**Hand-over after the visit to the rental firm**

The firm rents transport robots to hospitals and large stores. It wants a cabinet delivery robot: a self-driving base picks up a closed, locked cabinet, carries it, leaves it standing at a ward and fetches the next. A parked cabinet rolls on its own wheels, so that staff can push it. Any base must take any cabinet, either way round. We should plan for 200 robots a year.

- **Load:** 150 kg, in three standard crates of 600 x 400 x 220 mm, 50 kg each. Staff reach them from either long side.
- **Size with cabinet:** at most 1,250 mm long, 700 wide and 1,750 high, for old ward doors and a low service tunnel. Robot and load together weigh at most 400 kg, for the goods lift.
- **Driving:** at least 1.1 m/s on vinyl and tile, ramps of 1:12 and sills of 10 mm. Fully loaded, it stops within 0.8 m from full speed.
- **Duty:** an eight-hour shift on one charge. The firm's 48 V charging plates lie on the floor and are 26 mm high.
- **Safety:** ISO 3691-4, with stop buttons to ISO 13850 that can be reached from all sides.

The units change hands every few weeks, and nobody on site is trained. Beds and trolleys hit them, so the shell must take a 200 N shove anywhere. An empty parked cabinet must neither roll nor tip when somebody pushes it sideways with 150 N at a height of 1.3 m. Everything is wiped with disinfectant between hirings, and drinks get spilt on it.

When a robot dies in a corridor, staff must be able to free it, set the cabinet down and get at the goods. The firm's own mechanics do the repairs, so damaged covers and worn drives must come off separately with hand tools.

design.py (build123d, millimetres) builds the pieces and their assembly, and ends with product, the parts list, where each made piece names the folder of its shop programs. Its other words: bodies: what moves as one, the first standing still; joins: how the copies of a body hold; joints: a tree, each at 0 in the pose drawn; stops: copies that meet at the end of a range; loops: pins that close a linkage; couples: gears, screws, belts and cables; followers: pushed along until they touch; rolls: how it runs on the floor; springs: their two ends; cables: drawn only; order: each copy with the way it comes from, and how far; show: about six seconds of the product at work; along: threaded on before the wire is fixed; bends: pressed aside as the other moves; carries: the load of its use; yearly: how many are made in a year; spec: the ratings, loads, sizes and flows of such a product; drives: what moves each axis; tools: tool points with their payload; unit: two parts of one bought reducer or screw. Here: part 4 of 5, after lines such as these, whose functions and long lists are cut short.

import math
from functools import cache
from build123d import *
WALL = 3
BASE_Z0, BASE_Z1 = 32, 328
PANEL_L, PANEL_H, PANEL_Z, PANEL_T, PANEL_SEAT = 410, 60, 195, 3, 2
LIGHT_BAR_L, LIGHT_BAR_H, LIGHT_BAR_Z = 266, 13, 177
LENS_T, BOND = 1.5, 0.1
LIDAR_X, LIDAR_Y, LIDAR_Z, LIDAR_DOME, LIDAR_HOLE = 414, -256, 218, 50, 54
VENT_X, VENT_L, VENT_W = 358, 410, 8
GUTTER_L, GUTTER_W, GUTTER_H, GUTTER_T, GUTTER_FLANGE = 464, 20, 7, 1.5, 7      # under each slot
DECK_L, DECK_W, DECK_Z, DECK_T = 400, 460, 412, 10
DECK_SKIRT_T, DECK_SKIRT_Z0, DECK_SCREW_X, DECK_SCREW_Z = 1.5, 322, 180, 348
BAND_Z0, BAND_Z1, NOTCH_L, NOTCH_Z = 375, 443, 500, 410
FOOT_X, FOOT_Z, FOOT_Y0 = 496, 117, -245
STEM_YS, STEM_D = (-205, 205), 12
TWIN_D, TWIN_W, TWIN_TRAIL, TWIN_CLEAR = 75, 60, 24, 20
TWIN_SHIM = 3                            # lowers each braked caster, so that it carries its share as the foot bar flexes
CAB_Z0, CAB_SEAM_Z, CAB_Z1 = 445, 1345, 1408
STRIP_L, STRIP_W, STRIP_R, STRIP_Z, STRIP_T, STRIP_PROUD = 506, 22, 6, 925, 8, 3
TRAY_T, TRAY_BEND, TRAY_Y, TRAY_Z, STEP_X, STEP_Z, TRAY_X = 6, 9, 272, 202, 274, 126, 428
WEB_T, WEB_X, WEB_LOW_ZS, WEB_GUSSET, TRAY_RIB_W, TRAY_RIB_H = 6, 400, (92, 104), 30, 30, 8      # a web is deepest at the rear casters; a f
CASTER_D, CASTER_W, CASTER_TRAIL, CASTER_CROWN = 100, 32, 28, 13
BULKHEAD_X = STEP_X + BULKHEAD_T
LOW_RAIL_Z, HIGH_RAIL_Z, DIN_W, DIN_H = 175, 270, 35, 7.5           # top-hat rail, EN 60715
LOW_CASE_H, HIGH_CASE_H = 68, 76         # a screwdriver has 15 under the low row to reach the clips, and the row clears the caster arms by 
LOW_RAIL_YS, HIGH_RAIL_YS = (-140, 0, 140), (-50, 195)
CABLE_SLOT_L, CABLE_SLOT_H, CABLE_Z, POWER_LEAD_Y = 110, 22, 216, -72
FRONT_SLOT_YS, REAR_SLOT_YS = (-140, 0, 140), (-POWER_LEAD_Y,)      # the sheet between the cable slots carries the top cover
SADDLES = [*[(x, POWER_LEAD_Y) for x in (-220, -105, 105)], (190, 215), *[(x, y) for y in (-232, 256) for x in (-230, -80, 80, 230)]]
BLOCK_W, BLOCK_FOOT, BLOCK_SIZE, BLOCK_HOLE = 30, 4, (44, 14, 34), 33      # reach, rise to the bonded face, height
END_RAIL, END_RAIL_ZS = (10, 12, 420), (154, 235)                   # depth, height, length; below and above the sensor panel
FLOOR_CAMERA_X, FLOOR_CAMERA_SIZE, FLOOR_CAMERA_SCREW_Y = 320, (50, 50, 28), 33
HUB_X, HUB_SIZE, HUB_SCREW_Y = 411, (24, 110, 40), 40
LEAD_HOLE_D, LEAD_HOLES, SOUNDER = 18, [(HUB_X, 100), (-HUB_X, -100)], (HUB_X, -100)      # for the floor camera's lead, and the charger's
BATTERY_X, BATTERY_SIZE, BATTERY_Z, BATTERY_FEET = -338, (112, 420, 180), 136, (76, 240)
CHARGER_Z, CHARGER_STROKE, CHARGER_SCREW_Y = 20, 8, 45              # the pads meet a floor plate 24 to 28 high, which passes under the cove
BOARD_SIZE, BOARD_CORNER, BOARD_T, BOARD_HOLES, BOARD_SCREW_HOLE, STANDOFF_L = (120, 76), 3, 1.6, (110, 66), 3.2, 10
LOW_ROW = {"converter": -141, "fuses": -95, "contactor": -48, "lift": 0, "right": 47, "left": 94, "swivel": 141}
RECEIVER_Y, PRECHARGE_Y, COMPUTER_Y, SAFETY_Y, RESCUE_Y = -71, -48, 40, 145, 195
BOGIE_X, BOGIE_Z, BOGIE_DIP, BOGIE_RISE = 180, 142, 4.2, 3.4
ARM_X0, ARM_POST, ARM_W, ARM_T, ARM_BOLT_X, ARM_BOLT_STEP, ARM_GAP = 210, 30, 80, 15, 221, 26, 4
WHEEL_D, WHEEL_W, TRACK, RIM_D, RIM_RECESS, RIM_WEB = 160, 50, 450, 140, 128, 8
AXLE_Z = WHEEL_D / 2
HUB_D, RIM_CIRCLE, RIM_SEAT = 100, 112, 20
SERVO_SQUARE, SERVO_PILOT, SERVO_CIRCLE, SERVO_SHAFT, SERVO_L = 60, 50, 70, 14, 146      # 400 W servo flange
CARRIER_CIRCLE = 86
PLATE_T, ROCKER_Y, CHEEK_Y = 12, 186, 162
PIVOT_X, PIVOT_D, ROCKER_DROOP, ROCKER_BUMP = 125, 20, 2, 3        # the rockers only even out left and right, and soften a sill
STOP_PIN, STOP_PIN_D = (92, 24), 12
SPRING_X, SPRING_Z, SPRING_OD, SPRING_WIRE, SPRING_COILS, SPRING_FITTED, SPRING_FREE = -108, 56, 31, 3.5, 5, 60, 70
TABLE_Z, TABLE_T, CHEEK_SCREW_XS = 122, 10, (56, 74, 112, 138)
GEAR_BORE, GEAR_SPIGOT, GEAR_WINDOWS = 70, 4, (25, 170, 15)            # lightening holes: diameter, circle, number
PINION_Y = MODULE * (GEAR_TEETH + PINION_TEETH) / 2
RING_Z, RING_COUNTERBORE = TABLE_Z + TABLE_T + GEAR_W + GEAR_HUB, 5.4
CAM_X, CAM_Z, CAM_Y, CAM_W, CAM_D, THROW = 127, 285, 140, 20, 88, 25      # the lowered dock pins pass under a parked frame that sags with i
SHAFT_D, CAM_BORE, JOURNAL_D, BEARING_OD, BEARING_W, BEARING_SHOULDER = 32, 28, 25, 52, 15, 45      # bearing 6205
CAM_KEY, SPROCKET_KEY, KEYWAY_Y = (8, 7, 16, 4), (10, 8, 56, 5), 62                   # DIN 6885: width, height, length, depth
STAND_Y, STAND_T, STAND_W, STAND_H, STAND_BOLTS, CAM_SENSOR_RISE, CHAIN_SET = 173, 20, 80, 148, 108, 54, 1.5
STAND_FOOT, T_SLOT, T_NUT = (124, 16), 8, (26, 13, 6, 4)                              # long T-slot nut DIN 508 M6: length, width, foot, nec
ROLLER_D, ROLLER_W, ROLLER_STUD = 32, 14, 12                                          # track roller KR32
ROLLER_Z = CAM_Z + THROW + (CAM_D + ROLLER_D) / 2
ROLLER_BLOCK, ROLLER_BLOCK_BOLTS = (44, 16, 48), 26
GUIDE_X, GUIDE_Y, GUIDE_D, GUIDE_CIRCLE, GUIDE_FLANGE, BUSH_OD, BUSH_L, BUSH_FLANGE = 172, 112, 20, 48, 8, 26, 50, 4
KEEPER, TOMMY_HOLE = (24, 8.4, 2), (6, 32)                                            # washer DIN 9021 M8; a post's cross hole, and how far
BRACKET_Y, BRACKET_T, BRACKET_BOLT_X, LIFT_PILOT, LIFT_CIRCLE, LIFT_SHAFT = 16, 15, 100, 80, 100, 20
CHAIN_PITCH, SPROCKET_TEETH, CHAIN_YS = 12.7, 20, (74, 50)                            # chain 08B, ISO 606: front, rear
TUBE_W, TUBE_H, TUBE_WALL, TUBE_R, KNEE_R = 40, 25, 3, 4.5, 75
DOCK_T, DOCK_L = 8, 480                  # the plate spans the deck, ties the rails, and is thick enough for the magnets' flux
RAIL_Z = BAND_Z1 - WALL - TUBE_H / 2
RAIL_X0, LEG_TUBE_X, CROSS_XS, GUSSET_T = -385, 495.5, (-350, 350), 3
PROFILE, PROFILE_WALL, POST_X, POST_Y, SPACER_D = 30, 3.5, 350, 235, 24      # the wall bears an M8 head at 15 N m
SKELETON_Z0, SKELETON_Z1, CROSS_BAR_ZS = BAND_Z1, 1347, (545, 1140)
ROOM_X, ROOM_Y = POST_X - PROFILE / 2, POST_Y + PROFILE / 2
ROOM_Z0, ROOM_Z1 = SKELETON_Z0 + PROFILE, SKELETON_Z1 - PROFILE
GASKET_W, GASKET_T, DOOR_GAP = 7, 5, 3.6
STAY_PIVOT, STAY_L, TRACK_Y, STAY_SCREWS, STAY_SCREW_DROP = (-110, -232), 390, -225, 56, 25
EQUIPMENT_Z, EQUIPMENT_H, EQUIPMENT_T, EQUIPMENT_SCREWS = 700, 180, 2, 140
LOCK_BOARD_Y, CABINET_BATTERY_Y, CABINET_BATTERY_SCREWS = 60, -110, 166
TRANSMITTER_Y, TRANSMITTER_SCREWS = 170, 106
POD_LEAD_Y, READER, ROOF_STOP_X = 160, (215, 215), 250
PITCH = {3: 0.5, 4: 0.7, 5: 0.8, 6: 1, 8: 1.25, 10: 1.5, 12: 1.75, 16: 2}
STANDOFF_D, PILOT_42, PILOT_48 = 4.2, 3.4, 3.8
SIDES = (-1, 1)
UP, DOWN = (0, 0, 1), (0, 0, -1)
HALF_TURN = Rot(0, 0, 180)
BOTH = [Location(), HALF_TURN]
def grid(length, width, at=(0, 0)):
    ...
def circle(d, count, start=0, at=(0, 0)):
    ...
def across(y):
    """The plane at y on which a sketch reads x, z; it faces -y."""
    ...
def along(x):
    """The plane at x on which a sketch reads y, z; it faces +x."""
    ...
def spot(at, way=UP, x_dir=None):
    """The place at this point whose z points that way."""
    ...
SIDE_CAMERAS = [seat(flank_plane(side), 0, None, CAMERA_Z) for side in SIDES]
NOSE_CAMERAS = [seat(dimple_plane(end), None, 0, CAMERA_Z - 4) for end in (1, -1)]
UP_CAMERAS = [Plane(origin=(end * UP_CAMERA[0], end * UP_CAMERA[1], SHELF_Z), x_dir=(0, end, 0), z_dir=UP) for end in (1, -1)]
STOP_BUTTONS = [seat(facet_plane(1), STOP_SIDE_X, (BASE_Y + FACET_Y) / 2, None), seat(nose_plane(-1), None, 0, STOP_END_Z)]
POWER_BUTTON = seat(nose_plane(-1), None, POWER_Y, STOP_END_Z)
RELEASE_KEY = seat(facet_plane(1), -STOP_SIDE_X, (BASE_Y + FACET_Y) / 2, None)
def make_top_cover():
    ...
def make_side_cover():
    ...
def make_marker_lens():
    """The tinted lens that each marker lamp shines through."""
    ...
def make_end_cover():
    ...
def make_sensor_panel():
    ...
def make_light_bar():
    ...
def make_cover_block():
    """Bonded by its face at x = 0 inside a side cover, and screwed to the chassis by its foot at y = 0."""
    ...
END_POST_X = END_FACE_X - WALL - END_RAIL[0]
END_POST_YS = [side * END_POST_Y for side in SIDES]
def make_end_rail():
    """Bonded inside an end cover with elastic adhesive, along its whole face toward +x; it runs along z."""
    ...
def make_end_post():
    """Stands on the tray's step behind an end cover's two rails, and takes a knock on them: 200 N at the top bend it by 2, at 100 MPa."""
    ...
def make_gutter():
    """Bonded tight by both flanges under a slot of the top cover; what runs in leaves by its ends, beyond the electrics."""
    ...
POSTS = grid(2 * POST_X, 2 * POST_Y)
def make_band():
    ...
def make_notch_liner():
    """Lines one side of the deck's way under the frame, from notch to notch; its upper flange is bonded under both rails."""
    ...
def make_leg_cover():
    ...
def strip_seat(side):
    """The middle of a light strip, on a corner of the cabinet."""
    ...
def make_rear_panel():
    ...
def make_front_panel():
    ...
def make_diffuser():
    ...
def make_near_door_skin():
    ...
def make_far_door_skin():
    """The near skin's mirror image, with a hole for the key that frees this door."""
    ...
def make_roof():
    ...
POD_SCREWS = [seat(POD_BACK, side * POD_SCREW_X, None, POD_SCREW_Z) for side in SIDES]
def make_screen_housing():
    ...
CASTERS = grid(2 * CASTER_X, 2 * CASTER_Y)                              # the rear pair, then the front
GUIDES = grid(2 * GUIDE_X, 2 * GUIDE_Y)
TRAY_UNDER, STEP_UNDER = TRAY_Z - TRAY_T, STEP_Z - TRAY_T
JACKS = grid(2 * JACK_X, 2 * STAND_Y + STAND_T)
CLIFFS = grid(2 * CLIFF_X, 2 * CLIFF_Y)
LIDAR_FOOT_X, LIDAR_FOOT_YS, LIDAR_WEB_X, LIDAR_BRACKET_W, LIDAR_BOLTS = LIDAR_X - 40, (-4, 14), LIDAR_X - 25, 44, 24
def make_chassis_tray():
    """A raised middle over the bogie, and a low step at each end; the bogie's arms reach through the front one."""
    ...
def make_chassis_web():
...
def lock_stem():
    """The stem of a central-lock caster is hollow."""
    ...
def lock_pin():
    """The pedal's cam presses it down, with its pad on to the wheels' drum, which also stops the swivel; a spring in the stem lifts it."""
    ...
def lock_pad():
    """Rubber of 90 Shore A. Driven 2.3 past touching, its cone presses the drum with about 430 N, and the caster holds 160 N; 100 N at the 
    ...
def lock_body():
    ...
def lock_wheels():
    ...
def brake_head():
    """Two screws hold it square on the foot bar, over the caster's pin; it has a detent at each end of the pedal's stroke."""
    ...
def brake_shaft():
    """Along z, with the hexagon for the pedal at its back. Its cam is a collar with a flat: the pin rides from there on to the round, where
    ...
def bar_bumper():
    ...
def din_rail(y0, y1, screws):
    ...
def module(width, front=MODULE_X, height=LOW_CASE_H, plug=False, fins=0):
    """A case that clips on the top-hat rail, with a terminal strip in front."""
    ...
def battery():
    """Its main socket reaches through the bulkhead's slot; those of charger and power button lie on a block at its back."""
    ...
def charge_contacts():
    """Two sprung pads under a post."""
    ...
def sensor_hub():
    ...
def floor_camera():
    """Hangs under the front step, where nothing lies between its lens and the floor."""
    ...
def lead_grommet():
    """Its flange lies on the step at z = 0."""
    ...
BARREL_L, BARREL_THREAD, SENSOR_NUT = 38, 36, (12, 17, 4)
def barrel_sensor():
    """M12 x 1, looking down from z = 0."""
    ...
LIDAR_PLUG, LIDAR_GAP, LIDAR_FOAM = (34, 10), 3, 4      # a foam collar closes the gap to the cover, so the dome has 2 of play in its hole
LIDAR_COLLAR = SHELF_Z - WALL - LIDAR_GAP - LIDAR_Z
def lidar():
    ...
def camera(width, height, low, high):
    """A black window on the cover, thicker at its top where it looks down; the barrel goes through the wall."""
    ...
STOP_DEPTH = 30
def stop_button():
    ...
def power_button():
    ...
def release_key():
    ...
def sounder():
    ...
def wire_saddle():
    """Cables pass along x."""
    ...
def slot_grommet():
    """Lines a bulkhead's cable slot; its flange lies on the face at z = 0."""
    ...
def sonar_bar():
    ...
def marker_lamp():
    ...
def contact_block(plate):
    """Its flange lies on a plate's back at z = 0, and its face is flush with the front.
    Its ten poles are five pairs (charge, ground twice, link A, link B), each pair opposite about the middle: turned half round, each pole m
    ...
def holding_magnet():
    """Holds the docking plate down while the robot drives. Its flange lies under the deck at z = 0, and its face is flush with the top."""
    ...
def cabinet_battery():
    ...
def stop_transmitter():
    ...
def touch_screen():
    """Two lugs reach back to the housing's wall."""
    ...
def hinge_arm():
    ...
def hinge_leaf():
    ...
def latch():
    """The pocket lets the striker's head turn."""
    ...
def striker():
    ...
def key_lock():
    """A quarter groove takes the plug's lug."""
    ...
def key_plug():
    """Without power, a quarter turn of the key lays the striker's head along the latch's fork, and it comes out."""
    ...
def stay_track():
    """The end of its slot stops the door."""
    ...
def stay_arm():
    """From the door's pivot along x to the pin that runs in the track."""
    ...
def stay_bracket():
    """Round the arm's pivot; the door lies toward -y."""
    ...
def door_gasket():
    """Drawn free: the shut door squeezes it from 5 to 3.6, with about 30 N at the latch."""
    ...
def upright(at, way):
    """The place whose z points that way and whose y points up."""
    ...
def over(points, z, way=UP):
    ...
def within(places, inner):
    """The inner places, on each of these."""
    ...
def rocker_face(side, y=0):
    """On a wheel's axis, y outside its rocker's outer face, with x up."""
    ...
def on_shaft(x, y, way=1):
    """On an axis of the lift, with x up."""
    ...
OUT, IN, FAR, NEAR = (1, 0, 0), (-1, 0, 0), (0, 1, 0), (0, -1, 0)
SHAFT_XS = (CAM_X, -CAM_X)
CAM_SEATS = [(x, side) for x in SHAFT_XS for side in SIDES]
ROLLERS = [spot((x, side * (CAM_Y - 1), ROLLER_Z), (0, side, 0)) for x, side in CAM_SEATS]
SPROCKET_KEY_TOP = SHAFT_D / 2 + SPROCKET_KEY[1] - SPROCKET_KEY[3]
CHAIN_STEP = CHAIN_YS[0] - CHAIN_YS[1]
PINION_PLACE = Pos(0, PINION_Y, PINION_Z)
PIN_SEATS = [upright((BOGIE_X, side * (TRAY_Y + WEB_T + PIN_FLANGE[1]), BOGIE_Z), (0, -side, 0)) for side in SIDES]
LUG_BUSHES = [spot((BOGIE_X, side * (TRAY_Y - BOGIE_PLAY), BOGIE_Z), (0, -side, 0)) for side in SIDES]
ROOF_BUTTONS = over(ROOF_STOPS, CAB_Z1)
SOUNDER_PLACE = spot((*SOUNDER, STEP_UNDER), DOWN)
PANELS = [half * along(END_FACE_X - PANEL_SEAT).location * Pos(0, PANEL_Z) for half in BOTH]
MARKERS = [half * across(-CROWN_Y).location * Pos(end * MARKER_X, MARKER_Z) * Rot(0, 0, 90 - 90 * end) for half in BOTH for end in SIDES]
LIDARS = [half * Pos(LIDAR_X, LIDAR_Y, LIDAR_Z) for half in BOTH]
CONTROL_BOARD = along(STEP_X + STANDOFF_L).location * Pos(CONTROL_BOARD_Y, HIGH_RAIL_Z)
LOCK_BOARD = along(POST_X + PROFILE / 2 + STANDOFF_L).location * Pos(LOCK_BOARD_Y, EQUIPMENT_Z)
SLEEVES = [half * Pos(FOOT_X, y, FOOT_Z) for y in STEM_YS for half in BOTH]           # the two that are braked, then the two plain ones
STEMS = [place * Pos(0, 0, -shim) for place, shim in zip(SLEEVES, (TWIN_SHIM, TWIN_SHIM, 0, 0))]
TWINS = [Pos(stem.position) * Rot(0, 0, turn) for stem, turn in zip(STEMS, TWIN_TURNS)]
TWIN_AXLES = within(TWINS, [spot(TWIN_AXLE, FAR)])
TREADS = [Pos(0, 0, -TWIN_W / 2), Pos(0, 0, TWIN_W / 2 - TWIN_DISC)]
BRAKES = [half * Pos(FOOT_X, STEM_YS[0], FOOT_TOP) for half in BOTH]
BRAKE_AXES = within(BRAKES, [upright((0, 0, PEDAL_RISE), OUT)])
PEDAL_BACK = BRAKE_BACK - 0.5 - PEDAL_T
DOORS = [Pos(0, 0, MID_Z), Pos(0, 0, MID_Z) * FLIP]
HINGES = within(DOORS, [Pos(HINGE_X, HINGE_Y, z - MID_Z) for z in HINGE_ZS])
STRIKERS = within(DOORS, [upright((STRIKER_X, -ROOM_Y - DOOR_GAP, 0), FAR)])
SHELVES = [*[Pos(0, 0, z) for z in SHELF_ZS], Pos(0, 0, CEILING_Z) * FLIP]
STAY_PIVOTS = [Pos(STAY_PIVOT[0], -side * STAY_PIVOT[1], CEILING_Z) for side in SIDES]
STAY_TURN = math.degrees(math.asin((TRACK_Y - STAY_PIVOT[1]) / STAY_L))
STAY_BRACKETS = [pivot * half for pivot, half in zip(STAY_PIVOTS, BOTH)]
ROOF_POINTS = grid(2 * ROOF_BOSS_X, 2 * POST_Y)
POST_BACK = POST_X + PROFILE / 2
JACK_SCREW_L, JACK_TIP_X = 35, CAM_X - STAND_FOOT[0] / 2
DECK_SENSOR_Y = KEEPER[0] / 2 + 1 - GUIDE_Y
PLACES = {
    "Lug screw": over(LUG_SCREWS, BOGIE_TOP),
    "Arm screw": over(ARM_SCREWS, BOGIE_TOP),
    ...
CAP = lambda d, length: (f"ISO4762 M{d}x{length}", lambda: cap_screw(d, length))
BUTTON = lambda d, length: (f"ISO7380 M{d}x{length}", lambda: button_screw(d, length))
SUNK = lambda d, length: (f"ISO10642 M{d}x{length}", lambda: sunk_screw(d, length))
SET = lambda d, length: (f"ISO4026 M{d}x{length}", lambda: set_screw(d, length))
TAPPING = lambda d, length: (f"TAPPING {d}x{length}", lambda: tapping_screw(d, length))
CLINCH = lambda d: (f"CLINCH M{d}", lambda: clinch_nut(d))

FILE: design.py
FASTENERS = {
    "Lug screw": SUNK(6, 25), "Arm screw": SUNK(8, 30), "Pin screw": CAP(5, 12), "Ring screw": CAP(5, 25), "Gear screw": SUNK(5, 30), "Table screw": CAP(5, 40),
    "Cheek screw": CAP(6, 20), "Seat screw": CAP(6, 20), "Carrier screw": CAP(6, 20), "Servo screw": CAP(5, 18), "Rim screw": CAP(6, 16),
    "Swivel motor screw": CAP(5, 20), "Pinion set screw": SET(5, 8), "Caster screw": BUTTON(8, 20), "Caster nut": ("ISO4032 M8", lambda: nut(8, 13, 6.8)),
    "Guide screw": CAP(5, 16), "Stand screw": CAP(6, 30), "Bracket screw": CAP(6, 18), "Lift motor screw": CAP(6, 25), "Sprocket set screw": SET(6, 6), "Drive set screw": SET(6, 12),
    "Roller nut": ("ISO4035 M12x1.5", lambda: nut(12, 18, 6)), "Roller block screw": SUNK(6, 20), "Post screw": SUNK(8, 25), "Keeper screw": CAP(8, 16),
    "Dock pin screw": CAP(6, 12), "Contact screw": CAP(4, 12), "Skirt nut": CLINCH(4), "Skirt screw": BUTTON(4, 10), "Bulkhead screw": BUTTON(4, 10), "Rail nut": CLINCH(5),
    "Rail screw": BUTTON(5, 8), "Lip nut": CLINCH(4), "Top cover screw": BUTTON(4, 10), "Standoff": ("STANDOFF M3x10", lambda: sleeve(STANDOFF_D, 3, 0, STANDOFF_L)),
    "Board screw": CAP(3, 8), "Battery screw": CAP(6, 16), "Charge contact screw": BUTTON(5, 16), "Hub screw": CAP(4, 12), "Floor camera screw": CAP(4, 10),
    "Lidar screw": CAP(4, 10), "Lidar foot screw": CAP(4, 10), "Cover screw": CAP(4, 10), "Brake screw": BUTTON(5, 8), "Leg cover screw": BUTTON(5, 8), "Pedal screw": BUTTON(5, 10),
    "Pad screw": CAP(4, 12), "Cabinet bolt": CAP(8, 55), "Top rail bolt": CAP(8, 50), "Cross bar bolt": BUTTON(8, 50), "Shelf screw": TAPPING(4.2, 19),
    "Latch screw": TAPPING(4.2, 45), "Hinge screw": TAPPING(4.2, 19), "Leaf nut": CLINCH(4), "Leaf screw": BUTTON(4, 8), "Striker nut": CLINCH(4),
    "Striker screw": BUTTON(4, 8), "Equipment screw": TAPPING(4.2, 19), "Pack nut": CLINCH(4), "Pack screw": CAP(4, 8), "Panel screw": TAPPING(4.8, 45),
    "Roof screw": TAPPING(4.8, 45), "Screen screw": BUTTON(4, 10), "Pivot nut": ("ISO4035 M16", lambda: nut(16, 24, 8)),
    "Stay nut": CLINCH(4), "Stay screw": BUTTON(4, 8), "Track nut": CLINCH(4), "Track screw": BUTTON(4, 12),
    "Stand washer": ("ISO7089 M6", lambda: sleeve(12, 6.4, 0, 1.6)), "Jack screw": (f"ISO4017 M6x{JACK_SCREW_L}", lambda: hex_screw(6, JACK_SCREW_L, 10, 4)),
    "Jack nut": ("ISO4032 M6", lambda: nut(6, 10, 5.2)), "End rail screw": BUTTON(4, 12), "End post screw": CAP(4, 12),
}


def placed(places, piece):
    return [place * piece for place in places]


def fasteners(name):
    return placed(PLACES[name], FASTENERS[name][1]())


if __name__ == "__main__":
    driver = module(44, plug=True, fins=8)
    assembly = Compound(children=[
        # Chassis
        Location() * make_chassis_tray(),  # Chassis tray-1
        *placed([across(-TRAY_Y).location, across(TRAY_Y + WEB_T).location], make_chassis_web()),  # Chassis web
        *placed([Pos(x, 0, TRAY_UNDER - TRAY_RIB_H / 2) for x in SHAFT_XS], make_chassis_rib()),  # Chassis rib
        *placed(over(JACKS, TRAY_Z), make_jack_lug()),  # Jack lug
        *placed(over(CASTERS, STEP_UNDER), caster_plate()),  # Caster plate
        *placed(over(CASTERS, STEP_UNDER), caster_fork()),  # Caster fork
        *placed(within(over(CASTERS, STEP_UNDER), [spot(CASTER_AXLE, FAR) * Pos(0, 0, -CASTER_W / 2)]), tyre(CASTER_D, 10.1, CASTER_W, CASTER_CROWN)),  # Caster wheel
        *fasteners("Caster screw"),  # Caster screw
        *fasteners("Caster nut"),  # Caster nut
        # Bogie
        Pos(0, 0, BOGIE_UNDER) * make_bogie_plate(),  # Bogie plate-1
        *placed([upright((BOGIE_X, side * LUG_Y, BOGIE_Z), NEAR) for side in SIDES], make_bogie_lug()),  # Bogie lug
        *placed(PIN_SEATS, make_bogie_pin()),  # Bogie pin
        *placed([across(y + ARM_W / 2).location for _, y in CASTERS[2:]], make_caster_arm()),  # Caster arm
        *fasteners("Lug screw"),  # Lug screw
        *fasteners("Arm screw"),  # Arm screw
        *fasteners("Pin screw"),  # Pin screw
        # Swivel
        Pos(0, 0, RING_Z) * swivel_outer_ring(),  # Swivel outer ring-1
        Pos(0, 0, RING_Z) * swivel_inner_ring(),  # Swivel inner ring-1
        Pos(0, 0, TABLE_TOP - GEAR_SPIGOT) * make_swivel_gear(),  # Swivel gear-1
        Pos(0, 0, TABLE_Z) * make_turntable(),  # Turntable-1
        Pos(0, PINION_Y, SWIVEL_MOTOR_Z) * swivel_gearmotor(),  # Swivel gearmotor-1
        PINION_PLACE * swivel_output(),  # Swivel output-1
        PINION_PLACE * make_swivel_pinion(),  # Swivel pinion-1
        *fasteners("Ring screw"),  # Ring screw
        *fasteners("Gear screw"),  # Gear screw
        *fasteners("Table screw"),  # Table screw
        *fasteners("Swivel motor screw"),  # Swivel motor screw
        *fasteners("Pinion set screw"),  # Pinion set screw
        # Drive units: right, then left
        *placed([upright((0, side * CHEEK_Y, AXLE_Z), NEAR) for side in SIDES], make_cheek()),  # Cheek
        *placed([upright((0, side * ROCKER_Y, AXLE_Z), NEAR) for side in SIDES], make_rocker()),  # Rocker
        *placed(within(PLACES["Pivot screw"] + LUG_BUSHES, [Pos(0, 0, 0.1)]), make_rocker_bush()),  # Rocker bush
        *placed(PLACES["Pivot screw"], shoulder_screw(PIVOT_D, 16, 22, 30, 14)),  # Pivot screw
        *fasteners("Pivot nut"),  # Pivot nut
        *placed(PLACES["Stop screw"], shoulder_screw(STOP_PIN_D, 10, 16, 18, 9)),  # Stop screw
        *placed(over(SEAT_SCREWS, TABLE_Z, DOWN), make_spring_seat()),  # Spring seat
        *placed(over(SEAT_SCREWS, SPRING_Z), make_rocker_spring()),  # Rocker spring
        *placed([rocker_face(side, -PLATE_T) for side in SIDES], wheel_servo()),  # Wheel servo
        *placed([rocker_face(side, -PLATE_T) for side in SIDES], wheel_servo_rotor()),  # Wheel rotor
        *placed(map(rocker_face, SIDES), gearbox_carrier()),  # Gearbox carrier
        *placed(map(rocker_face, SIDES), gearbox_sun()),  # Gearbox sun
        *placed(map(rocker_face, SIDES), gearbox_hub()),  # Gearbox hub
        *placed([rocker_face(side, WHEEL_Z) for side in SIDES], make_wheel_rim()),  # Wheel rim
        *placed([rocker_face(side, WHEEL_Z) for side in SIDES], tyre(WHEEL_D, RIM_D + 0.1, WHEEL_W, 4)),  # Tyre
        *fasteners("Cheek screw"),  # Cheek screw
        *fasteners("Seat screw"),  # Seat screw
        *fasteners("Carrier screw"),  # Carrier screw
        *fasteners("Servo screw"),  # Servo screw
        *fasteners("Rim screw"),  # Rim screw
        # Lift: front camshaft, then rear
        upright((0, BRACKET_Y + BRACKET_T, CAM_Z), NEAR) * make_motor_bracket(),  # Motor bracket-1
        spot((0, BRACKET_Y, CAM_Z), FAR) * lift_gearmotor(),  # Lift gearmotor-1
        on_shaft(0, BRACKET_Y) * lift_output(),  # Lift output-1
        on_shaft(0, CHAIN_YS[1]) * sprocket([0, CHAIN_STEP], LIFT_SHAFT, 6, LIFT_SHAFT / 2 + 2.5),  # Drive sprocket-1
        *placed([upright((x / 2, y, CAM_Z), NEAR) for x, y in zip(SHAFT_XS, CHAIN_YS)], chain()),  # Chain
        *placed([on_shaft(x, -CAMSHAFT_HALF) for x in SHAFT_XS], make_camshaft()),  # Camshaft
        *placed(map(on_shaft, SHAFT_XS, CHAIN_YS), sprocket([0], SHAFT_D, SPROCKET_KEY[0], SPROCKET_KEY_TOP)),  # Sprocket
        *placed([on_shaft(x, KEYWAY_Y) * Pos(SHAFT_D / 2 - SPROCKET_KEY[3], 0) for x in SHAFT_XS], key(SPROCKET_KEY)),  # Sprocket key
        *placed([on_shaft(x, side * (CAM_Y + CAM_W / 2)) * Pos(CAM_BORE / 2 - CAM_KEY[3], 0) for x, side in CAM_SEATS], key(CAM_KEY)),  # Cam key
        *placed([on_shaft(x, side * CAM_Y, side) for x, side in CAM_SEATS], make_cam()),  # Cam
        *placed([on_shaft(x, side * (CAM_Y + CAM_W), side) for x, side in CAM_SEATS], make_cam_spacer()),  # Cam spacer
        *placed([on_shaft(x, side * STAND_Y, side) for x, side in CAM_SEATS], sleeve(33.6, JOURNAL_D, 0, BEARING_W)),  # Bearing inner ring
        *placed([on_shaft(x, side * STAND_Y, side) for x, side in CAM_SEATS], sleeve(BEARING_OD, 33.7, 0, BEARING_W)),  # Bearing outer ring
        *placed([upright((x, side * (STAND_Y + STAND_T), CAM_Z), (0, -side, 0)) for x, side in CAM_SEATS], make_bearing_stand()),  # Bearing stand
        *placed([spot((CAM_X, -CAM_Y - CAM_W - 2, CAM_Z + side * CAM_SENSOR_RISE), NEAR) for side in SIDES], barrel_sensor()),  # Cam sensor

        *placed(PLACES["Cam sensor nut"], nut(*SENSOR_NUT)),  # Cam sensor nut
        spot((GUIDE_X, DECK_SENSOR_Y, DECK_SENSOR_Z), FAR) * barrel_sensor(),  # Deck sensor-1
        *placed(PLACES["Deck sensor nut"], nut(*SENSOR_NUT)),  # Deck sensor nut
        *placed(over(GUIDES, TRAY_Z), make_guide_tube()),  # Guide tube
        *placed(over(GUIDES, TRAY_Z + GUIDE_H - BUSH_L), make_guide_bush()),  # Guide bush
        *placed(over(GUIDES, DECK_UNDER - POST_L), make_guide_post()),  # Guide post
        *placed(PLACES["Keeper washer"], sleeve(*KEEPER[:2], 0, KEEPER[2])),  # Keeper washer
        *fasteners("Keeper screw"),  # Keeper screw
        *placed(PLACES["Guide washer"], sleeve(15, 5.3, 0, 1.2)),  # Guide washer
        *fasteners("Guide screw"),  # Guide screw
        *placed(PLACES["Stand nut"], t_nut()),  # Stand nut
        *fasteners("Stand washer"),  # Stand washer
        *fasteners("Stand screw"),  # Stand screw
        *fasteners("Jack screw"),  # Jack screw
        *fasteners("Jack nut"),  # Jack nut
        *fasteners("Bracket screw"),  # Bracket screw
        *fasteners("Lift motor screw"),  # Lift motor screw
        *fasteners("Sprocket set screw"),  # Sprocket set screw
        *fasteners("Drive set screw"),  # Drive set screw
        # Deck
        Pos(0, 0, DECK_UNDER) * make_deck(),  # Deck-1
        *placed([upright((x, side * (CAM_Y - 1 - ROLLER_BLOCK[1]), ROLLER_Z), (0, side, 0)) for x, side in CAM_SEATS], make_roller_block()),  # Roller block
        *placed(ROLLERS, roller_stud()),  # Roller stud
        *placed(ROLLERS, sleeve(ROLLER_D, 16.05, 3, ROLLER_W + 3)),  # Track roller
        *placed(over(DOCK_PINS, DECK_Z - DOCK_SPIGOT_L), make_dock_pin()),  # Dock pin
        *placed(PLACES["Dock pin washer"], sleeve(18, 6.4, 0, 1.6)),  # Dock pin washer
        *placed(over(SEAT_SENSORS, DECK_Z - 0.5, DOWN), barrel_sensor()),  # Seat sensor
        *placed(PLACES["Seat sensor nut"], nut(*SENSOR_NUT)),  # Seat sensor nut
        spot((0, 0, DECK_UNDER), DOWN) * contact_block(DECK_T),  # Deck contacts-1
        *placed(over(MAGNETS, DECK_UNDER, DOWN), holding_magnet()),  # Holding magnet
        *placed(BOTH, make_skirt_end()),  # Skirt end
        *placed(within(BOTH, [across(DECK_SKIRT_T - DECK_W / 2).location]), make_skirt_side()),  # Skirt side
        *fasteners("Roller nut"),  # Roller nut
        *fasteners("Roller block screw"),  # Roller block screw
        *fasteners("Post screw"),  # Post screw
        *fasteners("Dock pin screw"),  # Dock pin screw
        *fasteners("Contact screw"),  # Contact screw
        *fasteners("Skirt nut"),  # Skirt nut
        *fasteners("Skirt screw"),  # Skirt screw
        # Electrics of the base
        Location() * make_front_bulkhead(),  # Front bulkhead-1
        HALF_TURN * make_rear_bulkhead(),  # Rear bulkhead-1
        *placed([end * along(BULKHEAD_X).location * Pos(y, CABLE_Z) for end, ys in zip(BOTH, (FRONT_SLOT_YS, REAR_SLOT_YS)) for y in ys], slot_grommet()),  # Slot grommet
        *placed(over(SADDLES, TRAY_Z), wire_saddle()),  # Wire saddle
        Pos(BULKHEAD_X, 0, LOW_RAIL_Z) * din_rail(-165, 165, LOW_RAIL_YS),  # Low rail-1
        Pos(BULKHEAD_X, 0, HIGH_RAIL_Z) * din_rail(-82, 218, HIGH_RAIL_YS),  # High rail-1
        Pos(BULKHEAD_X, LOW_ROW["converter"], LOW_RAIL_Z) * module(44, fins=8),  # Converter-1
        Pos(BULKHEAD_X, LOW_ROW["fuses"], LOW_RAIL_Z) * module(42, plug=True),  # Fuse block-1
        Pos(BULKHEAD_X, LOW_ROW["contactor"], LOW_RAIL_Z) * module(45),  # Contactor-1
        *placed([Pos(BULKHEAD_X, LOW_ROW[axis], LOW_RAIL_Z) for axis in ("lift", "right", "left", "swivel")], driver),  # Servo driver
        Pos(BULKHEAD_X, RECEIVER_Y, HIGH_RAIL_Z) * module(22.5, height=HIGH_CASE_H),  # Stop receiver-1
        Pos(BULKHEAD_X, PRECHARGE_Y, HIGH_RAIL_Z) * module(22.5, height=HIGH_CASE_H),  # Precharge unit-1
        Pos(BULKHEAD_X, COMPUTER_Y, HIGH_RAIL_Z) * module(150, height=HIGH_CASE_H, fins=8),  # Computer-1
        Pos(BULKHEAD_X, SAFETY_Y, HIGH_RAIL_Z) * module(45, height=HIGH_CASE_H),  # Safety controller-1
        Pos(BULKHEAD_X, RESCUE_Y, HIGH_RAIL_Z) * module(45, height=HIGH_CASE_H),  # Release unit-1
        CONTROL_BOARD * make_control_board(),  # Control board-1
        Pos(BATTERY_X, 0, STEP_Z) * battery(),  # Battery-1
        Pos(BATTERY_X, 0, STEP_UNDER) * charge_contacts(),  # Charge contacts-1
        *placed(within(BOTH, [Pos(HUB_X, 0, STEP_Z)]), sensor_hub()),  # Sensor hub
        *placed(over(CLIFFS, STEP_Z - 18), barrel_sensor()),  # Cliff sensor
        Pos(FLOOR_CAMERA_X, 0, STEP_UNDER) * floor_camera(),  # Floor camera-1
        *placed(over(LEAD_HOLES, STEP_Z), lead_grommet()),  # Lead grommet
        SOUNDER_PLACE * sounder(),  # Sounder-1
        *placed(PLACES["Floor sensor nut"], nut(*SENSOR_NUT)),  # Floor sensor nut
        *placed(within(BOTH, [Pos(0, LIDAR_Y)]), make_lidar_bracket()),  # Lidar bracket
        *placed(LIDARS, lidar()),  # Lidar
        *placed(LIDARS, sleeve(LIDAR_HOLE + 6, LIDAR_DOME, LIDAR_COLLAR, LIDAR_COLLAR + LIDAR_FOAM)),  # Lidar collar
        *fasteners("Bulkhead screw"),  # Bulkhead screw
        *fasteners("Rail nut"),  # Rail nut
        *fasteners("Rail screw"),  # Rail screw
        *fasteners("Lip nut"),  # Lip nut
        *fasteners("Standoff"),  # Standoff
        *fasteners("Board screw"),  # Board screw
        *fasteners("Battery screw"),  # Battery screw
        *fasteners("Charge contact screw"),  # Charge contact screw
        *fasteners("Hub screw"),  # Hub screw
        *fasteners("Floor camera screw"),  # Floor camera screw
        *fasteners("Lidar screw"),  # Lidar screw
        *fasteners("Lidar foot screw"),  # Lidar foot screw
        # Covers of the base
        Location() * make_top_cover(),  # Top cover-1
        *placed(BOTH, make_side_cover()),  # Side cover
        *placed(BOTH, make_end_cover()),  # End cover
        *placed(within(PLACES["Cover block"], [across(BLOCK_W / 2).location]), make_cover_block()),  # Cover block
        *placed(within(BOTH, [across(0).location * Pos(END_POST_X + END_RAIL[0] / 2, z) for z in END_RAIL_ZS]), make_end_rail()),  # End rail
        *placed(within(BOTH, [Pos(0, y) for y in END_POST_YS]), make_end_post()),  # End post
        *placed(within(BOTH, [across(GUTTER_L / 2).location * Pos(VENT_X, BASE_Z1 - WALL)]), make_gutter()),  # Gutter
        *placed(within(MARKERS, [Pos(0, 0, BOND)]), make_marker_lens()),  # Marker lens
        *placed(MARKERS, marker_lamp()),  # Marker lamp
        *placed(PANELS, make_sensor_panel()),  # Sensor panel
        *placed(within(PANELS, [Pos(0, LIGHT_BAR_Z - PANEL_Z)]), make_light_bar()),  # Light bar
        *placed(within(PANELS, [Pos(0, LIGHT_BAR_Z - PANEL_Z, -3)]), slab(LIGHT_BAR_L - 14, 10, 3)),  # Bar LEDs
        *placed(PANELS, sonar_bar()),  # Sonar bar
        *placed([place.location for place in SIDE_CAMERAS], camera(48, 22, 2, 2)),  # Side camera
        *placed([place.location for place in NOSE_CAMERAS + UP_CAMERAS], camera(50, 26, 1.5, 9)),  # Depth camera
        *placed([place.location for place in STOP_BUTTONS] + ROOF_BUTTONS, stop_button()),  # Stop button
        POWER_BUTTON.location * power_button(),  # Power button-1
        RELEASE_KEY.location * release_key(),  # Release key-1
        *placed(PLACES["Button nut"], nut(22, 26, 5)),  # Button nut
        *fasteners("Cover screw"),  # Cover screw
        *fasteners("End rail screw"),  # End rail screw
        *fasteners("End post screw"),  # End post screw
        *fasteners("Top cover screw"),  # Top cover screw
        # Caster frame
        *placed(within(BOTH, [Pos(0, POST_Y)]), make_frame_rail()),  # Frame rail
        *placed([upright((x, 0, RAIL_Z), NEAR) for x in CROSS_XS], make_cross_rail()),  # Cross rail
        *placed(within(BOTH, [Pos(FOOT_X, 0, FOOT_Z + TUBE_H / 2)]), make_foot_bar()),  # Foot bar
        *placed(within(BOTH, [along(LEG_TUBE_X - TUBE_H / 2 - GUSSET_T).location]), make_leg_gusset()),  # Leg gusset
        Pos(0, 0, DECK_Z) * make_docking_plate(),  # Docking plate-1
        Pos(0, 0, DECK_Z + DOCK_T) * contact_block(DOCK_T),  # Contact pad-1
        Location() * make_band(),  # Band-1
        *placed(BOTH, make_notch_liner()),  # Notch liner
        *placed(BOTH, make_leg_cover()),  # Leg cover
        *placed(within(BOTH, [Pos(FOOT_X, FOOT_Y0, FOOT_Z + TUBE_H / 2)]), bar_bumper()),  # Bar bumper
        *placed(SLEEVES, make_stem_sleeve()),  # Stem sleeve
        *placed(STEMS[:2], sleeve(37, 13, 0, TWIN_SHIM)),  # Caster shim
        *placed(STEMS[:2], lock_stem()),  # Lock caster stem
        *placed(STEMS[:2], lock_pin()),  # Lock caster pin
        *placed(STEMS[:2], lock_pad()),  # Lock caster pad
        *placed(TWINS[:2], lock_body()),  # Lock caster body
        *placed(TWIN_AXLES[:2], lock_wheels()),  # Lock caster wheels
        *placed(within(TWIN_AXLES[:2], TREADS), tyre(TWIN_D, TWIN_RIM, TWIN_DISC, 3)),  # Lock caster tread
        *placed(STEMS[2:], twin_stem()),  # Twin caster stem
        *placed(TWINS[2:], twin_body()),  # Twin caster body
        *placed(TWIN_AXLES[2:], twin_wheels()),  # Twin wheels
        *placed(within(TWIN_AXLES[2:], TREADS), tyre(TWIN_D, TWIN_RIM, TWIN_DISC, 3)),  # Twin tread
        *placed(BRAKES, brake_head()),  # Brake head
        *placed(BRAKE_AXES, brake_shaft()),  # Brake shaft
        *placed(within(BRAKE_AXES, [Pos(0, 0, PEDAL_BACK)]), make_brake_pedal()),  # Brake pedal
        *placed(PLACES["Pedal washer"], sleeve(15, 5.3, 0, 1.2)),  # Pedal washer
        *fasteners("Pedal screw"),  # Pedal screw
        *fasteners("Brake screw"),  # Brake screw
        *fasteners("Leg cover screw"),  # Leg cover screw
        *fasteners("Pad screw"),  # Pad screw
        # Skeleton and liner
        *placed(over(POSTS, BAND_Z1 - WALL), make_cabinet_spacer()),  # Cabinet spacer
        *placed([upright((-LONG_RAIL_L / 2, side * POST_Y, z), OUT) for z in (ROOM_Z0 - PROFILE / 2, ROOM_Z1 + PROFILE / 2) for side in SIDES], make_long_rail()),  # Long rail
        *placed([Pos(POST_X, side * POST_Y, ROOM_Z0) for side in SIDES], make_latch_post()),  # Latch post
        *placed([Pos(-POST_X, side * POST_Y, ROOM_Z0) * HALF_TURN for side in SIDES], make_hinge_post()),  # Hinge post
        *placed([spot((end * POST_X, -CROSS_BAR_L / 2, z), FAR) for end in (1, -1) for z in CROSS_BAR_ZS], make_cross_bar()),  # Cross bar
        along(LINER_X).location * make_front_liner(),  # Front liner-1
        HALF_TURN * along(LINER_X).location * make_rear_liner(),  # Rear liner-1
        *placed(SHELVES[:-1], make_shelf()),  # Shelf
        SHELVES[-1] * make_ceiling(),  # Ceiling-1
        *placed(within(SHELVES, within(BOTH, [along(SHELF_X).location])), make_shelf_end()),  # Shelf end
        *placed(within(SHELVES[:-1], [Pos(x, 0) for x in SHELF_RIB_XS]), make_shelf_rib()),  # Shelf rib
        *fasteners("Cabinet bolt"),  # Cabinet bolt
        *fasteners("Top rail bolt"),  # Top rail bolt
        *fasteners("Cross bar bolt"),  # Cross bar bolt
        *fasteners("Shelf screw"),  # Shelf screw
        # Doors: near, then far
        DOORS[0] * Pos(0, -ROOM_Y - DOOR_GAP) * make_door_tray(),  # Door tray-1
        DOORS[1] * Pos(0, -ROOM_Y - DOOR_GAP) * make_far_door_tray(),  # Far door tray-1
        Location() * make_near_door_skin(),  # Near door skin-1
        Location() * make_far_door_skin(),  # Far door skin-1
        *placed(within(DOORS, [across(-ROOM_Y).location]), door_gasket()),  # Door gasket
        *placed(HINGES, hinge_arm()),  # Hinge arm
        *placed(HINGES, hinge_leaf()),  # Hinge leaf
        *placed(DOORS, latch()),  # Latch
        STRIKERS[0] * striker(),  # Striker-1
        STRIKERS[1] * key_lock(),  # Key lock-1
        STRIKERS[1] * key_plug(),  # Key plug-1
        *placed([Pos(0, -side * TRACK_Y, CEILING_Z) for side in SIDES], stay_track()),  # Stay track
        *placed([pivot * Rot(0, 0, -side * STAY_TURN) for pivot, side in zip(STAY_PIVOTS, SIDES)], stay_arm()),  # Stay arm
        *placed(STAY_BRACKETS, stay_bracket()),  # Stay bracket
        *fasteners("Stay nut"),  # Stay nut
        *fasteners("Stay screw"),  # Stay screw
        *fasteners("Track nut"),  # Track nut
        *fasteners("Track screw"),  # Track screw
        *fasteners("Hinge screw"),  # Hinge screw
        *fasteners("Leaf nut"),  # Leaf nut
        *fasteners("Leaf screw"),  # Leaf screw
        *fasteners("Latch screw"),  # Latch screw
        *fasteners("Striker nut"),  # Striker nut
        *fasteners("Striker screw"),  # Striker screw
        # Panels, roof and electrics of the cabinet
        along(POST_BACK).location * make_equipment_plate(),  # Equipment plate-1
        LOCK_BOARD * make_lock_board(),  # Lock board-1
        along(POST_BACK + EQUIPMENT_T).location * Pos(CABINET_BATTERY_Y, EQUIPMENT_Z) * cabinet_battery(),  # Cabinet battery-1
        along(POST_BACK + EQUIPMENT_T).location * Pos(TRANSMITTER_Y, EQUIPMENT_Z) * stop_transmitter(),  # Stop transmitter-1
        Location() * make_front_panel(),  # Front panel-1
        HALF_TURN * make_rear_panel(),  # Rear panel-1
        *placed(PLACES["Panel boss"], make_panel_boss()),  # Panel boss
        *placed([strip_seat(side).offset(STRIP_PROUD - STRIP_T).location for side in SIDES], make_diffuser()),  # Diffuser
        *placed([strip_seat(side).offset(STRIP_PROUD - STRIP_T - 2).location for side in SIDES], slab(STRIP_L - 12, 12, 2)),  # Strip LEDs
        Location() * make_roof(),  # Roof-1
        *placed(over(ROOF_POINTS, SKELETON_Z1), make_roof_boss()),  # Roof boss
        Pos(0, 0, CAB_Z1) * make_screen_housing(),  # Screen housing-1
        Pos(0, 0, CAB_Z1) * touch_screen(),  # Touch screen-1
        Pos(*READER, CAB_Z1) * slab(80, 50, 10, 6),  # Badge reader-1
        *fasteners("Equipment screw"),  # Equipment screw
        *fasteners("Pack nut"),  # Pack nut
        *fasteners("Pack screw"),  # Pack screw
        *fasteners("Panel screw"),  # Panel screw
        *fasteners("Roof screw"),  # Roof screw
        *fasteners("Screen screw"),  # Screen screw
    ])


# ---- The product
def made(name, material, finish, **more):
    return {name: {"folder": name.lower().replace(" ", "_"), "material": material, "finish": finish, **more}}


def bought(name, what, finish, grams, *threads, material="steel"):
    return {name: {"bought": what, "finish": finish, "material": material, "grams": grams, **({"threads": list(threads)} if threads else {})}}


def thread(d, at, way, length, male=False, pitch=None):
    return {"male": male, "d": d, "pitch": pitch or PITCH[d], "from": list(at), "to": list(Vector(at) + Vector(way) * length)}


def threads(d, points, z, way, length):
    return [thread(d, (x, y, z), way, length) for x, y in points]


def nos(name, *numbers):
    return [f"{name}-{k}" for k in numbers]


def some(name, count, group=0):
    """The copies of a piece, so many in each group."""
    return nos(name, *range(group * count + 1, (group + 1) * count + 1))


def every(name):
    return some(name, len(PLACES[name]))


def ones(names, number=1):
    return [f"{name}-{number}" for name in names.split(", ")]


def joined(how, copies, *others):
    return [[copy, other, how] for copy in copies for other in others]


def put(copies, way=UP, travel=60):
    return {"put": [copies] if isinstance(copies, str) else copies, "from": [round(v, 4) for v in way], "travel": travel}


def start(copies):
    return {"put": [copies] if isinstance(copies, str) else copies}


def outward(place):
    return tuple(round(v, 4) + 0.0 for v in place.z_axis.direction)


def fit(name, copies=None, travel=25, sense=1):
    """Steps that bring these fasteners in, each along its own axis."""
    ways = {}
    for copy in copies or every(name):
        way = outward(PLACES[name][int(copy.rpartition("-")[2]) - 1])
        ways.setdefault(tuple(sense * v for v in way), []).append(copy)
    return [put(group, way, travel) for way, group in ways.items()]


def unit(name, way, travel, *steps):
    """Built aside, then brought in as one."""
    return [{"group": name, "steps": list(steps)}, put("@" + name, way, travel)]


def hinge(name, on, at, axis, moves=None, **more):
    return {"name": name, "type": "hinge", "on": on, "moves": moves or name, "at": list(at), "axis": list(axis), **more}


STEEL, STRONG_STEEL, ALU, SHEET_ALU, STAINLESS = "mild steel S235", "structural steel S355", "aluminium 6061-T6", "aluminium 5052-H32", "stainless steel 304"
WHITE, BLACK, GREY = "#e9ebf2 paint", "black plastic", "dark grey paint"
SERVO = "brushless servo motor 48 V 400 W 3000 rpm with brake and encoder"
GEARBOX = "planetary wheel gearbox 20:1"
RING = "crossed roller ring RU124X 80x165x22, sealed"
STEERING = "servo gearmotor 48 V 200 W, planetary 50:1, with brake and absolute encoder"
LIFT = "servo gearmotor 48 V 200 W 400:1 with brake and encoder"
CASTER = "swivel castor 100 mm, crowned tread, 150 kg, plate 80x80"
TWIN = "twin wheel swivel castor 75 mm, M12 stem, 150 kg"
LOCK_TWIN = "twin wheel swivel castor 75 mm with central lock, elastic brake pad and return spring, hollow M12 stem, 150 kg"
KEY_LOCK = "latch striker with key release, quarter turn with detent"
ROLLER = "cam follower KR32, on needle rollers"
BRAKE = "cam head for a central-lock castor, with detent"
HINGE = "concealed hinge, stainless"
STAY = "sliding door stay with end stop, arm 390"
BARREL = thread(12, (0, 0, 0), UP, BARREL_THREAD, male=True, pitch=1)
STEM = thread(STEM_D, (0, 0, 0), UP, TUBE_H, male=True)
PANEL_THREAD = thread(22, (0, 0, 0), DOWN, STOP_DEPTH, male=True, pitch=1)

PIECES = {
    **made("Chassis tray", SHEET_ALU, GREY), **made("Chassis web", SHEET_ALU, GREY), **made("Chassis rib", ALU, GREY), **made("Jack lug", ALU, GREY),
    **made("Bogie plate", ALU, "aluminium"), **made("Bogie lug", ALU, "aluminium"), **made("Caster arm", ALU, "aluminium"), **made("Bogie pin", "steel C45", "blackened steel"),
    **made("Front bulkhead", SHEET_ALU, "aluminium"), **made("Rear bulkhead", SHEET_ALU, "aluminium"), **made("Lidar bracket", SHEET_ALU, "aluminium"),
    **made("Turntable", ALU, "aluminium"), **made("Cheek", STRONG_STEEL, "zinc steel"), **made("Rocker", ALU, "aluminium"),
    **made("Rocker bush", "phosphor bronze", "bronze"), **made("Spring seat", "acetal (POM)", BLACK), **made("Rocker spring", "spring steel", "blackened steel"),
    **made("Wheel rim", ALU, "aluminium"), **made("Swivel gear", "steel C45", "blackened steel"), **made("Swivel pinion", "case-hardening steel 16MnCr5", "blackened steel"),
    **made("Camshaft", "alloy steel 42CrMo4", "blackened steel"), **made("Cam", "case-hardening steel 16MnCr5", "steel"), **made("Cam spacer", ALU, "aluminium"),
    **made("Bearing stand", ALU, "aluminium"), **made("Motor bracket", ALU, "aluminium"), **made("Roller block", ALU, "aluminium"),
    **made("Guide tube", ALU, "aluminium"), **made("Guide bush", "phosphor bronze", "bronze"), **made("Guide post", "stainless steel 303", "stainless steel"),
    **made("Deck", ALU, "aluminium"), **made("Dock pin", "stainless steel 303", "stainless steel"),
    **made("Skirt end", SHEET_ALU, "#9a9896 paint"), **made("Skirt side", SHEET_ALU, "#9a9896 paint"),
    **made("Control board", "FR4", "green plastic"), **made("Lock board", "FR4", "green plastic"),
    **made("Top cover", "ABS", WHITE), **made("Side cover", "ABS", WHITE), **made("End cover", "ABS", WHITE), **made("Cover block", "aluminium 6063-T6", "aluminium"),
    **made("End rail", ALU, "aluminium"), **made("End post", SHEET_ALU, "aluminium"), **made("Gutter", "ABS", BLACK),
    **made("Marker lens", "acrylic", "#16206b plastic"), **made("Sensor panel", "acrylic", BLACK), **made("Light bar", "acrylic", "#1470ff plastic"),
    **made("Frame rail", STRONG_STEEL, WHITE), **made("Cross rail", STRONG_STEEL, WHITE), **made("Foot bar", STRONG_STEEL, WHITE), **made("Leg gusset", STEEL, WHITE),
    **made("Stem sleeve", STEEL, WHITE), **made("Docking plate", STEEL, WHITE), **made("Band", "ABS", WHITE), **made("Leg cover", "ABS", WHITE), **made("Brake pedal", "PA12", BLACK),
    **made("Notch liner", SHEET_ALU, WHITE),
    **made("Cabinet spacer", ALU, "aluminium"),
    **{name: piece for bar in ("Long rail", "Latch post", "Hinge post", "Cross bar") for name, piece in made(bar, "aluminium 6063-T6", "aluminium").items()},
    **made("Front liner", STAINLESS, "stainless steel"), **made("Rear liner", STAINLESS, "stainless steel"),
    **made("Shelf", STAINLESS, "stainless steel"), **made("Shelf rib", STAINLESS, "stainless steel"),
    **made("Ceiling", STAINLESS, "stainless steel"), **made("Shelf end", STAINLESS, "stainless steel"),
    **made("Door tray", SHEET_ALU, "aluminium"), **made("Far door tray", SHEET_ALU, "aluminium"), **made("Near door skin", "ABS", WHITE), **made("Far door skin", "ABS", WHITE),
    **made("Equipment plate", SHEET_ALU, "aluminium"), **made("Front panel", "ABS", WHITE), **made("Rear panel", "ABS", WHITE), **made("Roof", "ABS", WHITE),
    **made("Panel boss", "ABS", "white plastic"), **made("Roof boss", "ABS", "white plastic"),
    **made("Diffuser", "acrylic", "#d8f7dc plastic"), **made("Screen housing", "ABS", WHITE),
    **{name: {"bought": what} for name, (what, _) in FASTENERS.items()},
    "Track nut": {"bought": FASTENERS["Track nut"][0], "material": "hardened stainless steel A286", "finish": "stainless steel"},      # harder than the ceiling's sheet
    "Bearing inner ring": {"bought": "BEARING 6205"}, "Bearing outer ring": {"bought": "BEARING 6205"},
    **bought("Pivot screw", "shoulder screw ISO 7379 20x25 M16", "blackened steel", 165, thread(16, (0, 0, 0), DOWN, 22, male=True)),
    **bought("Stop screw", "shoulder screw ISO 7379 12x25 M10", "blackened steel", 48, thread(10, (0, 0, 0), DOWN, 16, male=True)),
    **bought("Cam key", "parallel key DIN 6885 A 8x7x16", "steel", 6), **bought("Sprocket key", "parallel key DIN 6885 A 10x8x56", "steel", 34),
    **{name: piece for where in ("Cam", "Deck", "Seat", "Floor")
       for name, piece in bought(f"{where} sensor nut", "lock nut M12x1", "nickel", 4, thread(12, (0, 0, 0), UP, SENSOR_NUT[2], pitch=1)).items()},
    **bought("Pedal washer", "washer DIN 9021 M5", "zinc steel", 1), **bought("Dock pin washer", "washer DIN 9021 M6", "zinc steel", 3),
    **bought("Caster shim", "washer DIN 9021 M12", "zinc steel", 22), **bought("Keeper washer", "washer DIN 9021 M8", "zinc steel", 6),
    **bought("Guide washer", "washer DIN 9021 M5", "zinc steel", 1),

    **bought("Stand nut", "long T-slot nut DIN 508 M6 for an 8 mm slot", "blackened steel", 20, thread(6, (0, 0, T_NUT[3]), DOWN, T_NUT[2] + T_NUT[3])),
    **bought("Wheel servo", SERVO, "black paint", 1600), **bought("Wheel rotor", SERVO, "steel", 100),
    **bought("Gearbox carrier", GEARBOX, "steel", 1000, *threads(6, circle(CARRIER_CIRCLE, 4), 0, UP, CARRIER_T)),
    **bought("Gearbox sun", GEARBOX, "steel", 120), **bought("Gearbox hub", GEARBOX, GREY, 1100, *threads(6, circle(RIM_CIRCLE, 6), HUB_FLANGE_Z, UP, 10)),
    **bought("Tyre", "polyurethane tyre 160x50, bonded", "dark grey rubber", 280, material="polyurethane"),
    **bought("Swivel outer ring", RING, "steel", 1600),
    **bought("Swivel inner ring", RING, "steel", 1000, *threads(5, INNER_RING_HOLES, 0, UP, 16)),
    **bought("Swivel gearmotor", STEERING, "black paint", 2300, *threads(5, circle(SERVO_CIRCLE, 4, 45), 0, UP, SWIVEL_MOTOR_THREAD)),
    **bought("Swivel output", STEERING, "steel", 140),
    **bought("Lift gearmotor", LIFT, "black paint", 3900, *threads(6, circle(LIFT_CIRCLE, 4, 45), 0, DOWN, 12)), **bought("Lift output", LIFT, "steel", 300),
    **bought("Drive sprocket", "double sprocket 08B 20 teeth, bore 20", "blackened steel", 1050,
             thread(6, (SPROCKET_HUB / 2, 0, CHAIN_STEP + CHAIN_W / 2 + SPROCKET_SCREW), IN, 12.2)),
    **bought("Sprocket", "sprocket 08B 20 teeth, bore 32", "blackened steel", 400, thread(6, (SPROCKET_HUB / 2, 0, CHAIN_W / 2 + SPROCKET_SCREW), IN, 5.7)),
    **bought("Chain", "roller chain 08B-1, 40 links", "blackened steel", 340),
    **bought("Track roller", ROLLER, "steel", 55), **bought("Roller stud", ROLLER, "steel", 50, thread(12, (0, 0, -13), DOWN, 12, male=True, pitch=1.5)),
    **bought("Caster plate", CASTER, "zinc steel", 240), **bought("Caster fork", CASTER, "zinc steel", 320),
    **bought("Caster wheel", CASTER, "dark grey rubber", 290, material="polyurethane"),
    **bought("Twin caster stem", TWIN, "white plastic", 70, STEM), **bought("Lock caster stem", LOCK_TWIN, "white plastic", 60, STEM),
    **bought("Twin caster body", TWIN, "white plastic", 110, material="PA6"), **bought("Twin wheels", TWIN, "#e4e2dc plastic", 90, material="PA6"),
    **bought("Lock caster body", LOCK_TWIN, "white plastic", 100, material="PA6"), **bought("Lock caster wheels", LOCK_TWIN, "#e4e2dc plastic", 110, material="PA6"),
    **bought("Twin tread", TWIN, "#3a3c3c rubber", 24, material="polyurethane"), **bought("Lock caster tread", LOCK_TWIN, "#3a3c3c rubber", 24, material="polyurethane"),
    **bought("Lock caster pin", LOCK_TWIN, "steel", 14), **bought("Lock caster pad", LOCK_TWIN, "#3a3c3c rubber", 3, material="rubber"),
    **bought("Brake head", BRAKE, "#85857f paint", 80),
    **bought("Brake shaft", BRAKE, "blackened steel", 18, thread(5, (0, 0, PEDAL_BACK), UP, 10)),
    **bought("Bar bumper", "rubber end bumper for 40x25 tube", "#55585a rubber", 30, material="rubber"),
    **bought("Low rail", "DIN rail 35x7.5, 330 long", "zinc steel", 110), **bought("High rail", "DIN rail 35x7.5, 300 long", "zinc steel", 100),
    **bought("Converter", "DC-DC converter 48 V to 24 V 5 A and 12 V 8 A, DIN rail clip", "aluminium", 500, material="aluminium"),
    **bought("Fuse block", "fuse block 58 V 40 A and 10 A, DIN rail clip", "grey plastic", 220, material="PA6"),
    **bought("Contactor", "safety contactor 60 V 80 A, coil 24 V 3 W, DIN rail clip", "grey plastic", 400, material="PA6"),
    **bought("Precharge unit", "precharge relay 60 V with 22 ohm 25 W resistor and ready contact, coil 24 V 1 W, DIN rail clip", "grey plastic", 130, material="PA6"),
    **bought("Servo driver", "servo driver 48 V (runs from 20 V) 12 A, 35 A peak, with 24 V logic supply, STO, jog input, brake output and override, DIN rail clip",
             "black paint", 380, material="aluminium"),
    **bought("Computer", "fanless navigation computer 12 V 30 W with IMU, radio and two PoE+ ports, DIN rail clip", GREY, 950, material="aluminium"),
    **bought("Safety controller", "two-channel safety controller 24 V 4 W, DIN rail clip", "yellow plastic", 280, material="PA6"),
    **bought("Stop receiver", "safety radio stop receiver 24 V 2 W, two channels, PL d, with link output, DIN rail clip", "yellow plastic", 150, material="PA6"),
    **bought("Stop transmitter", "safety radio stop transmitter 24 V 0.5 W, two channels, PL d, with fuse", "yellow plastic", 120, material="ABS"),
    **bought("Release unit", "brake release and hand-lowering unit 24 V 3 A with four diode outputs and its own protected 1.5 Ah battery, DIN rail clip", "grey plastic", 450, material="PA6"),
    **bought("Battery", "LiFePO4 battery 48 V 30 Ah with BMS protection, thermistor, 40 A fuse and switch input", "#24457a paint", 12500, *threads(6, grid(*BATTERY_FEET), 0, UP, 14)),
    **bought("Charge contacts", "sprung charging contacts 58 V 20 A, stroke 8", BLACK, 400, *threads(5, [(0, side * CHARGER_SCREW_Y) for side in SIDES], 0, DOWN, 12), material="PA6"),
    **bought("Sensor hub", "sensor and lamp hub, PoE+ to 24 V and 5 V, 25 W, with hard-wired safety lines", BLACK, 130, *threads(4, [(0, side * HUB_SCREW_Y) for side in SIDES], 0, UP, 10), material="PA6"),
    **bought("Cliff sensor", "optical distance sensor M12 24 V", "nickel", 22, BARREL), **bought("Floor camera", "floor code camera with lamp 24 V 3 W", BLACK, 110, material="aluminium"),
    **bought("Cam sensor", "inductive sensor M12 24 V", "nickel", 22, BARREL), **bought("Deck sensor", "inductive sensor M12 24 V, flush", "nickel", 22, BARREL),
    **bought("Seat sensor", "safety inductive sensor M12 24 V, with OSSD and signal output", "nickel", 22, BARREL),
    **bought("Lidar", "3D lidar 360 degrees 24 V 7 W with protective field output", "#1c2422 plastic", 265, *threads(4, [(0, side * LIDAR_BOLTS / 2) for side in SIDES], 0, UP, 9), material="aluminium"),
    **bought("Side camera", "time-of-flight camera 5 V 1 W", BLACK, 15, material="PC"), **bought("Depth camera", "depth camera 5 V 2 W", BLACK, 25, material="PC"),
    **bought("Sonar bar", "safety ultrasonic and infrared sensor bar 24 V 2 W, two OSSD outputs", "#4a4e55 plastic", 90, material="ABS"),
    **bought("Bar LEDs", "LED strip blue 24 V 2 W", "#1470ff plastic", 10, material="FR4"),
    **bought("Strip LEDs", "LED strip RGB 24 V 4 W", "white plastic", 18, material="FR4"),
    **bought("Marker lamp", "LED lamp blue 12 mm 24 V 0.3 W", "#1470ff plastic", 4, material="PC"),
    **bought("Stop button", "emergency stop button 22 mm, two NC contacts 24 V", "red plastic", 40, PANEL_THREAD, material="PA6"),
    **bought("Power button", "lit push button 22 mm, one NO contact 24 V", BLACK, 25, PANEL_THREAD, material="PA6"),
    **bought("Release key", "key switch 22 mm 24 V: run, lower, free wheels", BLACK, 45, PANEL_THREAD, material="PA6"),
    **bought("Sounder", "warning sounder 22 mm 24 V 1 W", BLACK, 25, PANEL_THREAD, material="PA6"),
    **bought("Lidar collar", "foam ring 60x50x4, self-adhesive", "black foam", 1, material="foam"),
    **bought("Lead grommet", "split grommet for an 18 mm hole", "black rubber", 2, material="rubber"),
    **bought("Wire saddle", "wire saddle 10x36, self-adhesive", "white plastic", 2, material="PA6"),
    **bought("Slot grommet", f"edge grommet for a slot {CABLE_SLOT_L}x{CABLE_SLOT_H}", "black rubber", 4, material="rubber"),
    **bought("Button nut", "panel nut M22x1", BLACK, 3, thread(22, (0, 0, 0), UP, 5, pitch=1), material="PA6"),
    **bought("Deck contacts", "sprung contact block 10 pole 24 V 5 A with junction box", BLACK, 70, material="PA6"),
    **bought("Holding magnet", "holding electromagnet 50x27 with flange, 24 V 7 W, 700 N", "zinc steel", 360),
    **bought("Contact pad", "contact pad 10 pole 24 V 5 A", BLACK, 55, material="PA6"),
    **bought("Cabinet battery", "LiFePO4 battery 24 V 6 Ah with charger, protection and thermistor", "#24457a plastic", 1400, material="ABS"),
    **bought("Touch screen", "10.1 inch panel computer 24 V 10 W", BLACK, 700, *[thread(4, place.offset(-WALL).origin, -place.z_dir, 10) for place in POD_SCREWS], material="aluminium"),
    **bought("Badge reader", "RFID reader 24 V 1 W", BLACK, 50, material="ABS"),
    **bought("Hinge arm", HINGE, "stainless steel", 55), **bought("Hinge leaf", HINGE, "stainless steel", 60),
    **bought("Latch", "electric latch 24 V 0.5 A with door switch and kick-out spring, locked without power", "zinc steel", 250),
    **bought("Striker", "latch striker", "zinc steel", 25), **bought("Key lock", KEY_LOCK, "zinc steel", 35), **bought("Key plug", KEY_LOCK, "zinc steel", 20),
    **bought("Stay track", STAY, "aluminium", 130, material="aluminium"), **bought("Stay arm", STAY, "stainless steel", 175), **bought("Stay bracket", STAY, "stainless steel", 60),
    **bought("Door gasket", "soft EPDM foam gasket 7x5, 3 kPa at 30 %, self-adhesive", "black foam", 25, material="foam"),
}

WHEELS = ("right", "left")
SHAFTS = ("front camshaft", "rear camshaft")
DOOR_NAMES = ("near door", "far door")
DOOR_SKINS, DOOR_TRAYS, DOOR_STRIKERS = ones("Near door skin, Far door skin"), ones("Door tray, Far door tray"), ones("Striker, Key lock")
STAY_NAMES = ("near stay", "far stay")
TWIN_NAMES = [(f"{kind} {k}", k, pieces) for kind, pieces in (("lock caster", ("Lock caster stem", "Lock caster body", "Lock caster wheels", "Lock caster tread")),
                                                            ("twin caster", ("Twin caster stem", "Twin caster body", "Twin wheels", "Twin tread"))) for k in (1, 2)]
CHANNELS = [*some("Shelf", 3), "Ceiling-1"]
BODIES = {
    "base": ["Chassis tray-1"],
    "bogie": [*ones("Bogie plate, Swivel outer ring, Swivel gearmotor"), *some("Bogie lug", 2), *some("Rocker bush", 2, 1), *some("Caster arm", 2), *some("Caster plate", 2, 1),
              *some("Caster screw", 8, 1), *[copy for name in ("Lug screw", "Arm screw", "Ring screw", "Swivel motor screw") for copy in every(name)]],
    "swivel": [*ones("Swivel inner ring, Swivel gear, Turntable"), *every("Gear screw"), *every("Table screw"), *every("Cheek screw"), *every("Seat screw"), *every("Pivot screw"),
               *every("Pivot nut"), *every("Stop screw"), *some("Cheek", 2), *some("Spring seat", 2), *some("Rocker spring", 2)],
    "swivel pinion": ones("Swivel output, Swivel pinion, Pinion set screw"),
    **{f"{side} rocker": [*ones("Rocker, Rocker bush, Wheel servo, Gearbox carrier", k + 1), *some("Carrier screw", 4, k), *some("Servo screw", 4, k)]
       for k, side in enumerate(WHEELS)},
    **{f"{side} wheel": [*ones("Gearbox hub, Wheel rim, Tyre", k + 1), *some("Rim screw", 6, k)] for k, side in enumerate(WHEELS)},
    **{f"{side} rotor": ones("Wheel rotor, Gearbox sun", k + 1) for k, side in enumerate(WHEELS)},
    **{f"caster {k}": nos("Caster fork", k) for k in range(1, 5)},
    **{f"caster wheel {k}": nos("Caster wheel", k) for k in range(1, 5)},
    "lift drive": ones("Lift output, Drive sprocket, Drive set screw"),
    **{shaft: [*ones("Camshaft, Sprocket, Sprocket key, Sprocket set screw", k + 1),
               *[copy for name in ("Cam", "Cam key", "Cam spacer", "Bearing inner ring") for copy in some(name, 2, k)]] for k, shaft in enumerate(SHAFTS)},
    "deck": [*ones("Deck, Deck contacts"), *[copy for name in ("Guide post", "Roller block", "Roller stud") for copy in some(name, 4)],
             *[copy for name in ("Dock pin", "Dock pin washer", "Holding magnet", "Seat sensor", "Seat sensor nut", "Skirt end", "Skirt side") for copy in some(name, 2)],
             *[copy for name in ("Roller nut", "Roller block screw", "Post screw", "Keeper washer", "Keeper screw", "Dock pin screw", "Contact screw", "Skirt nut", "Skirt screw")
               for copy in every(name)]],
    **{f"roller {k}": nos("Track roller", k) for k in range(1, 5)},
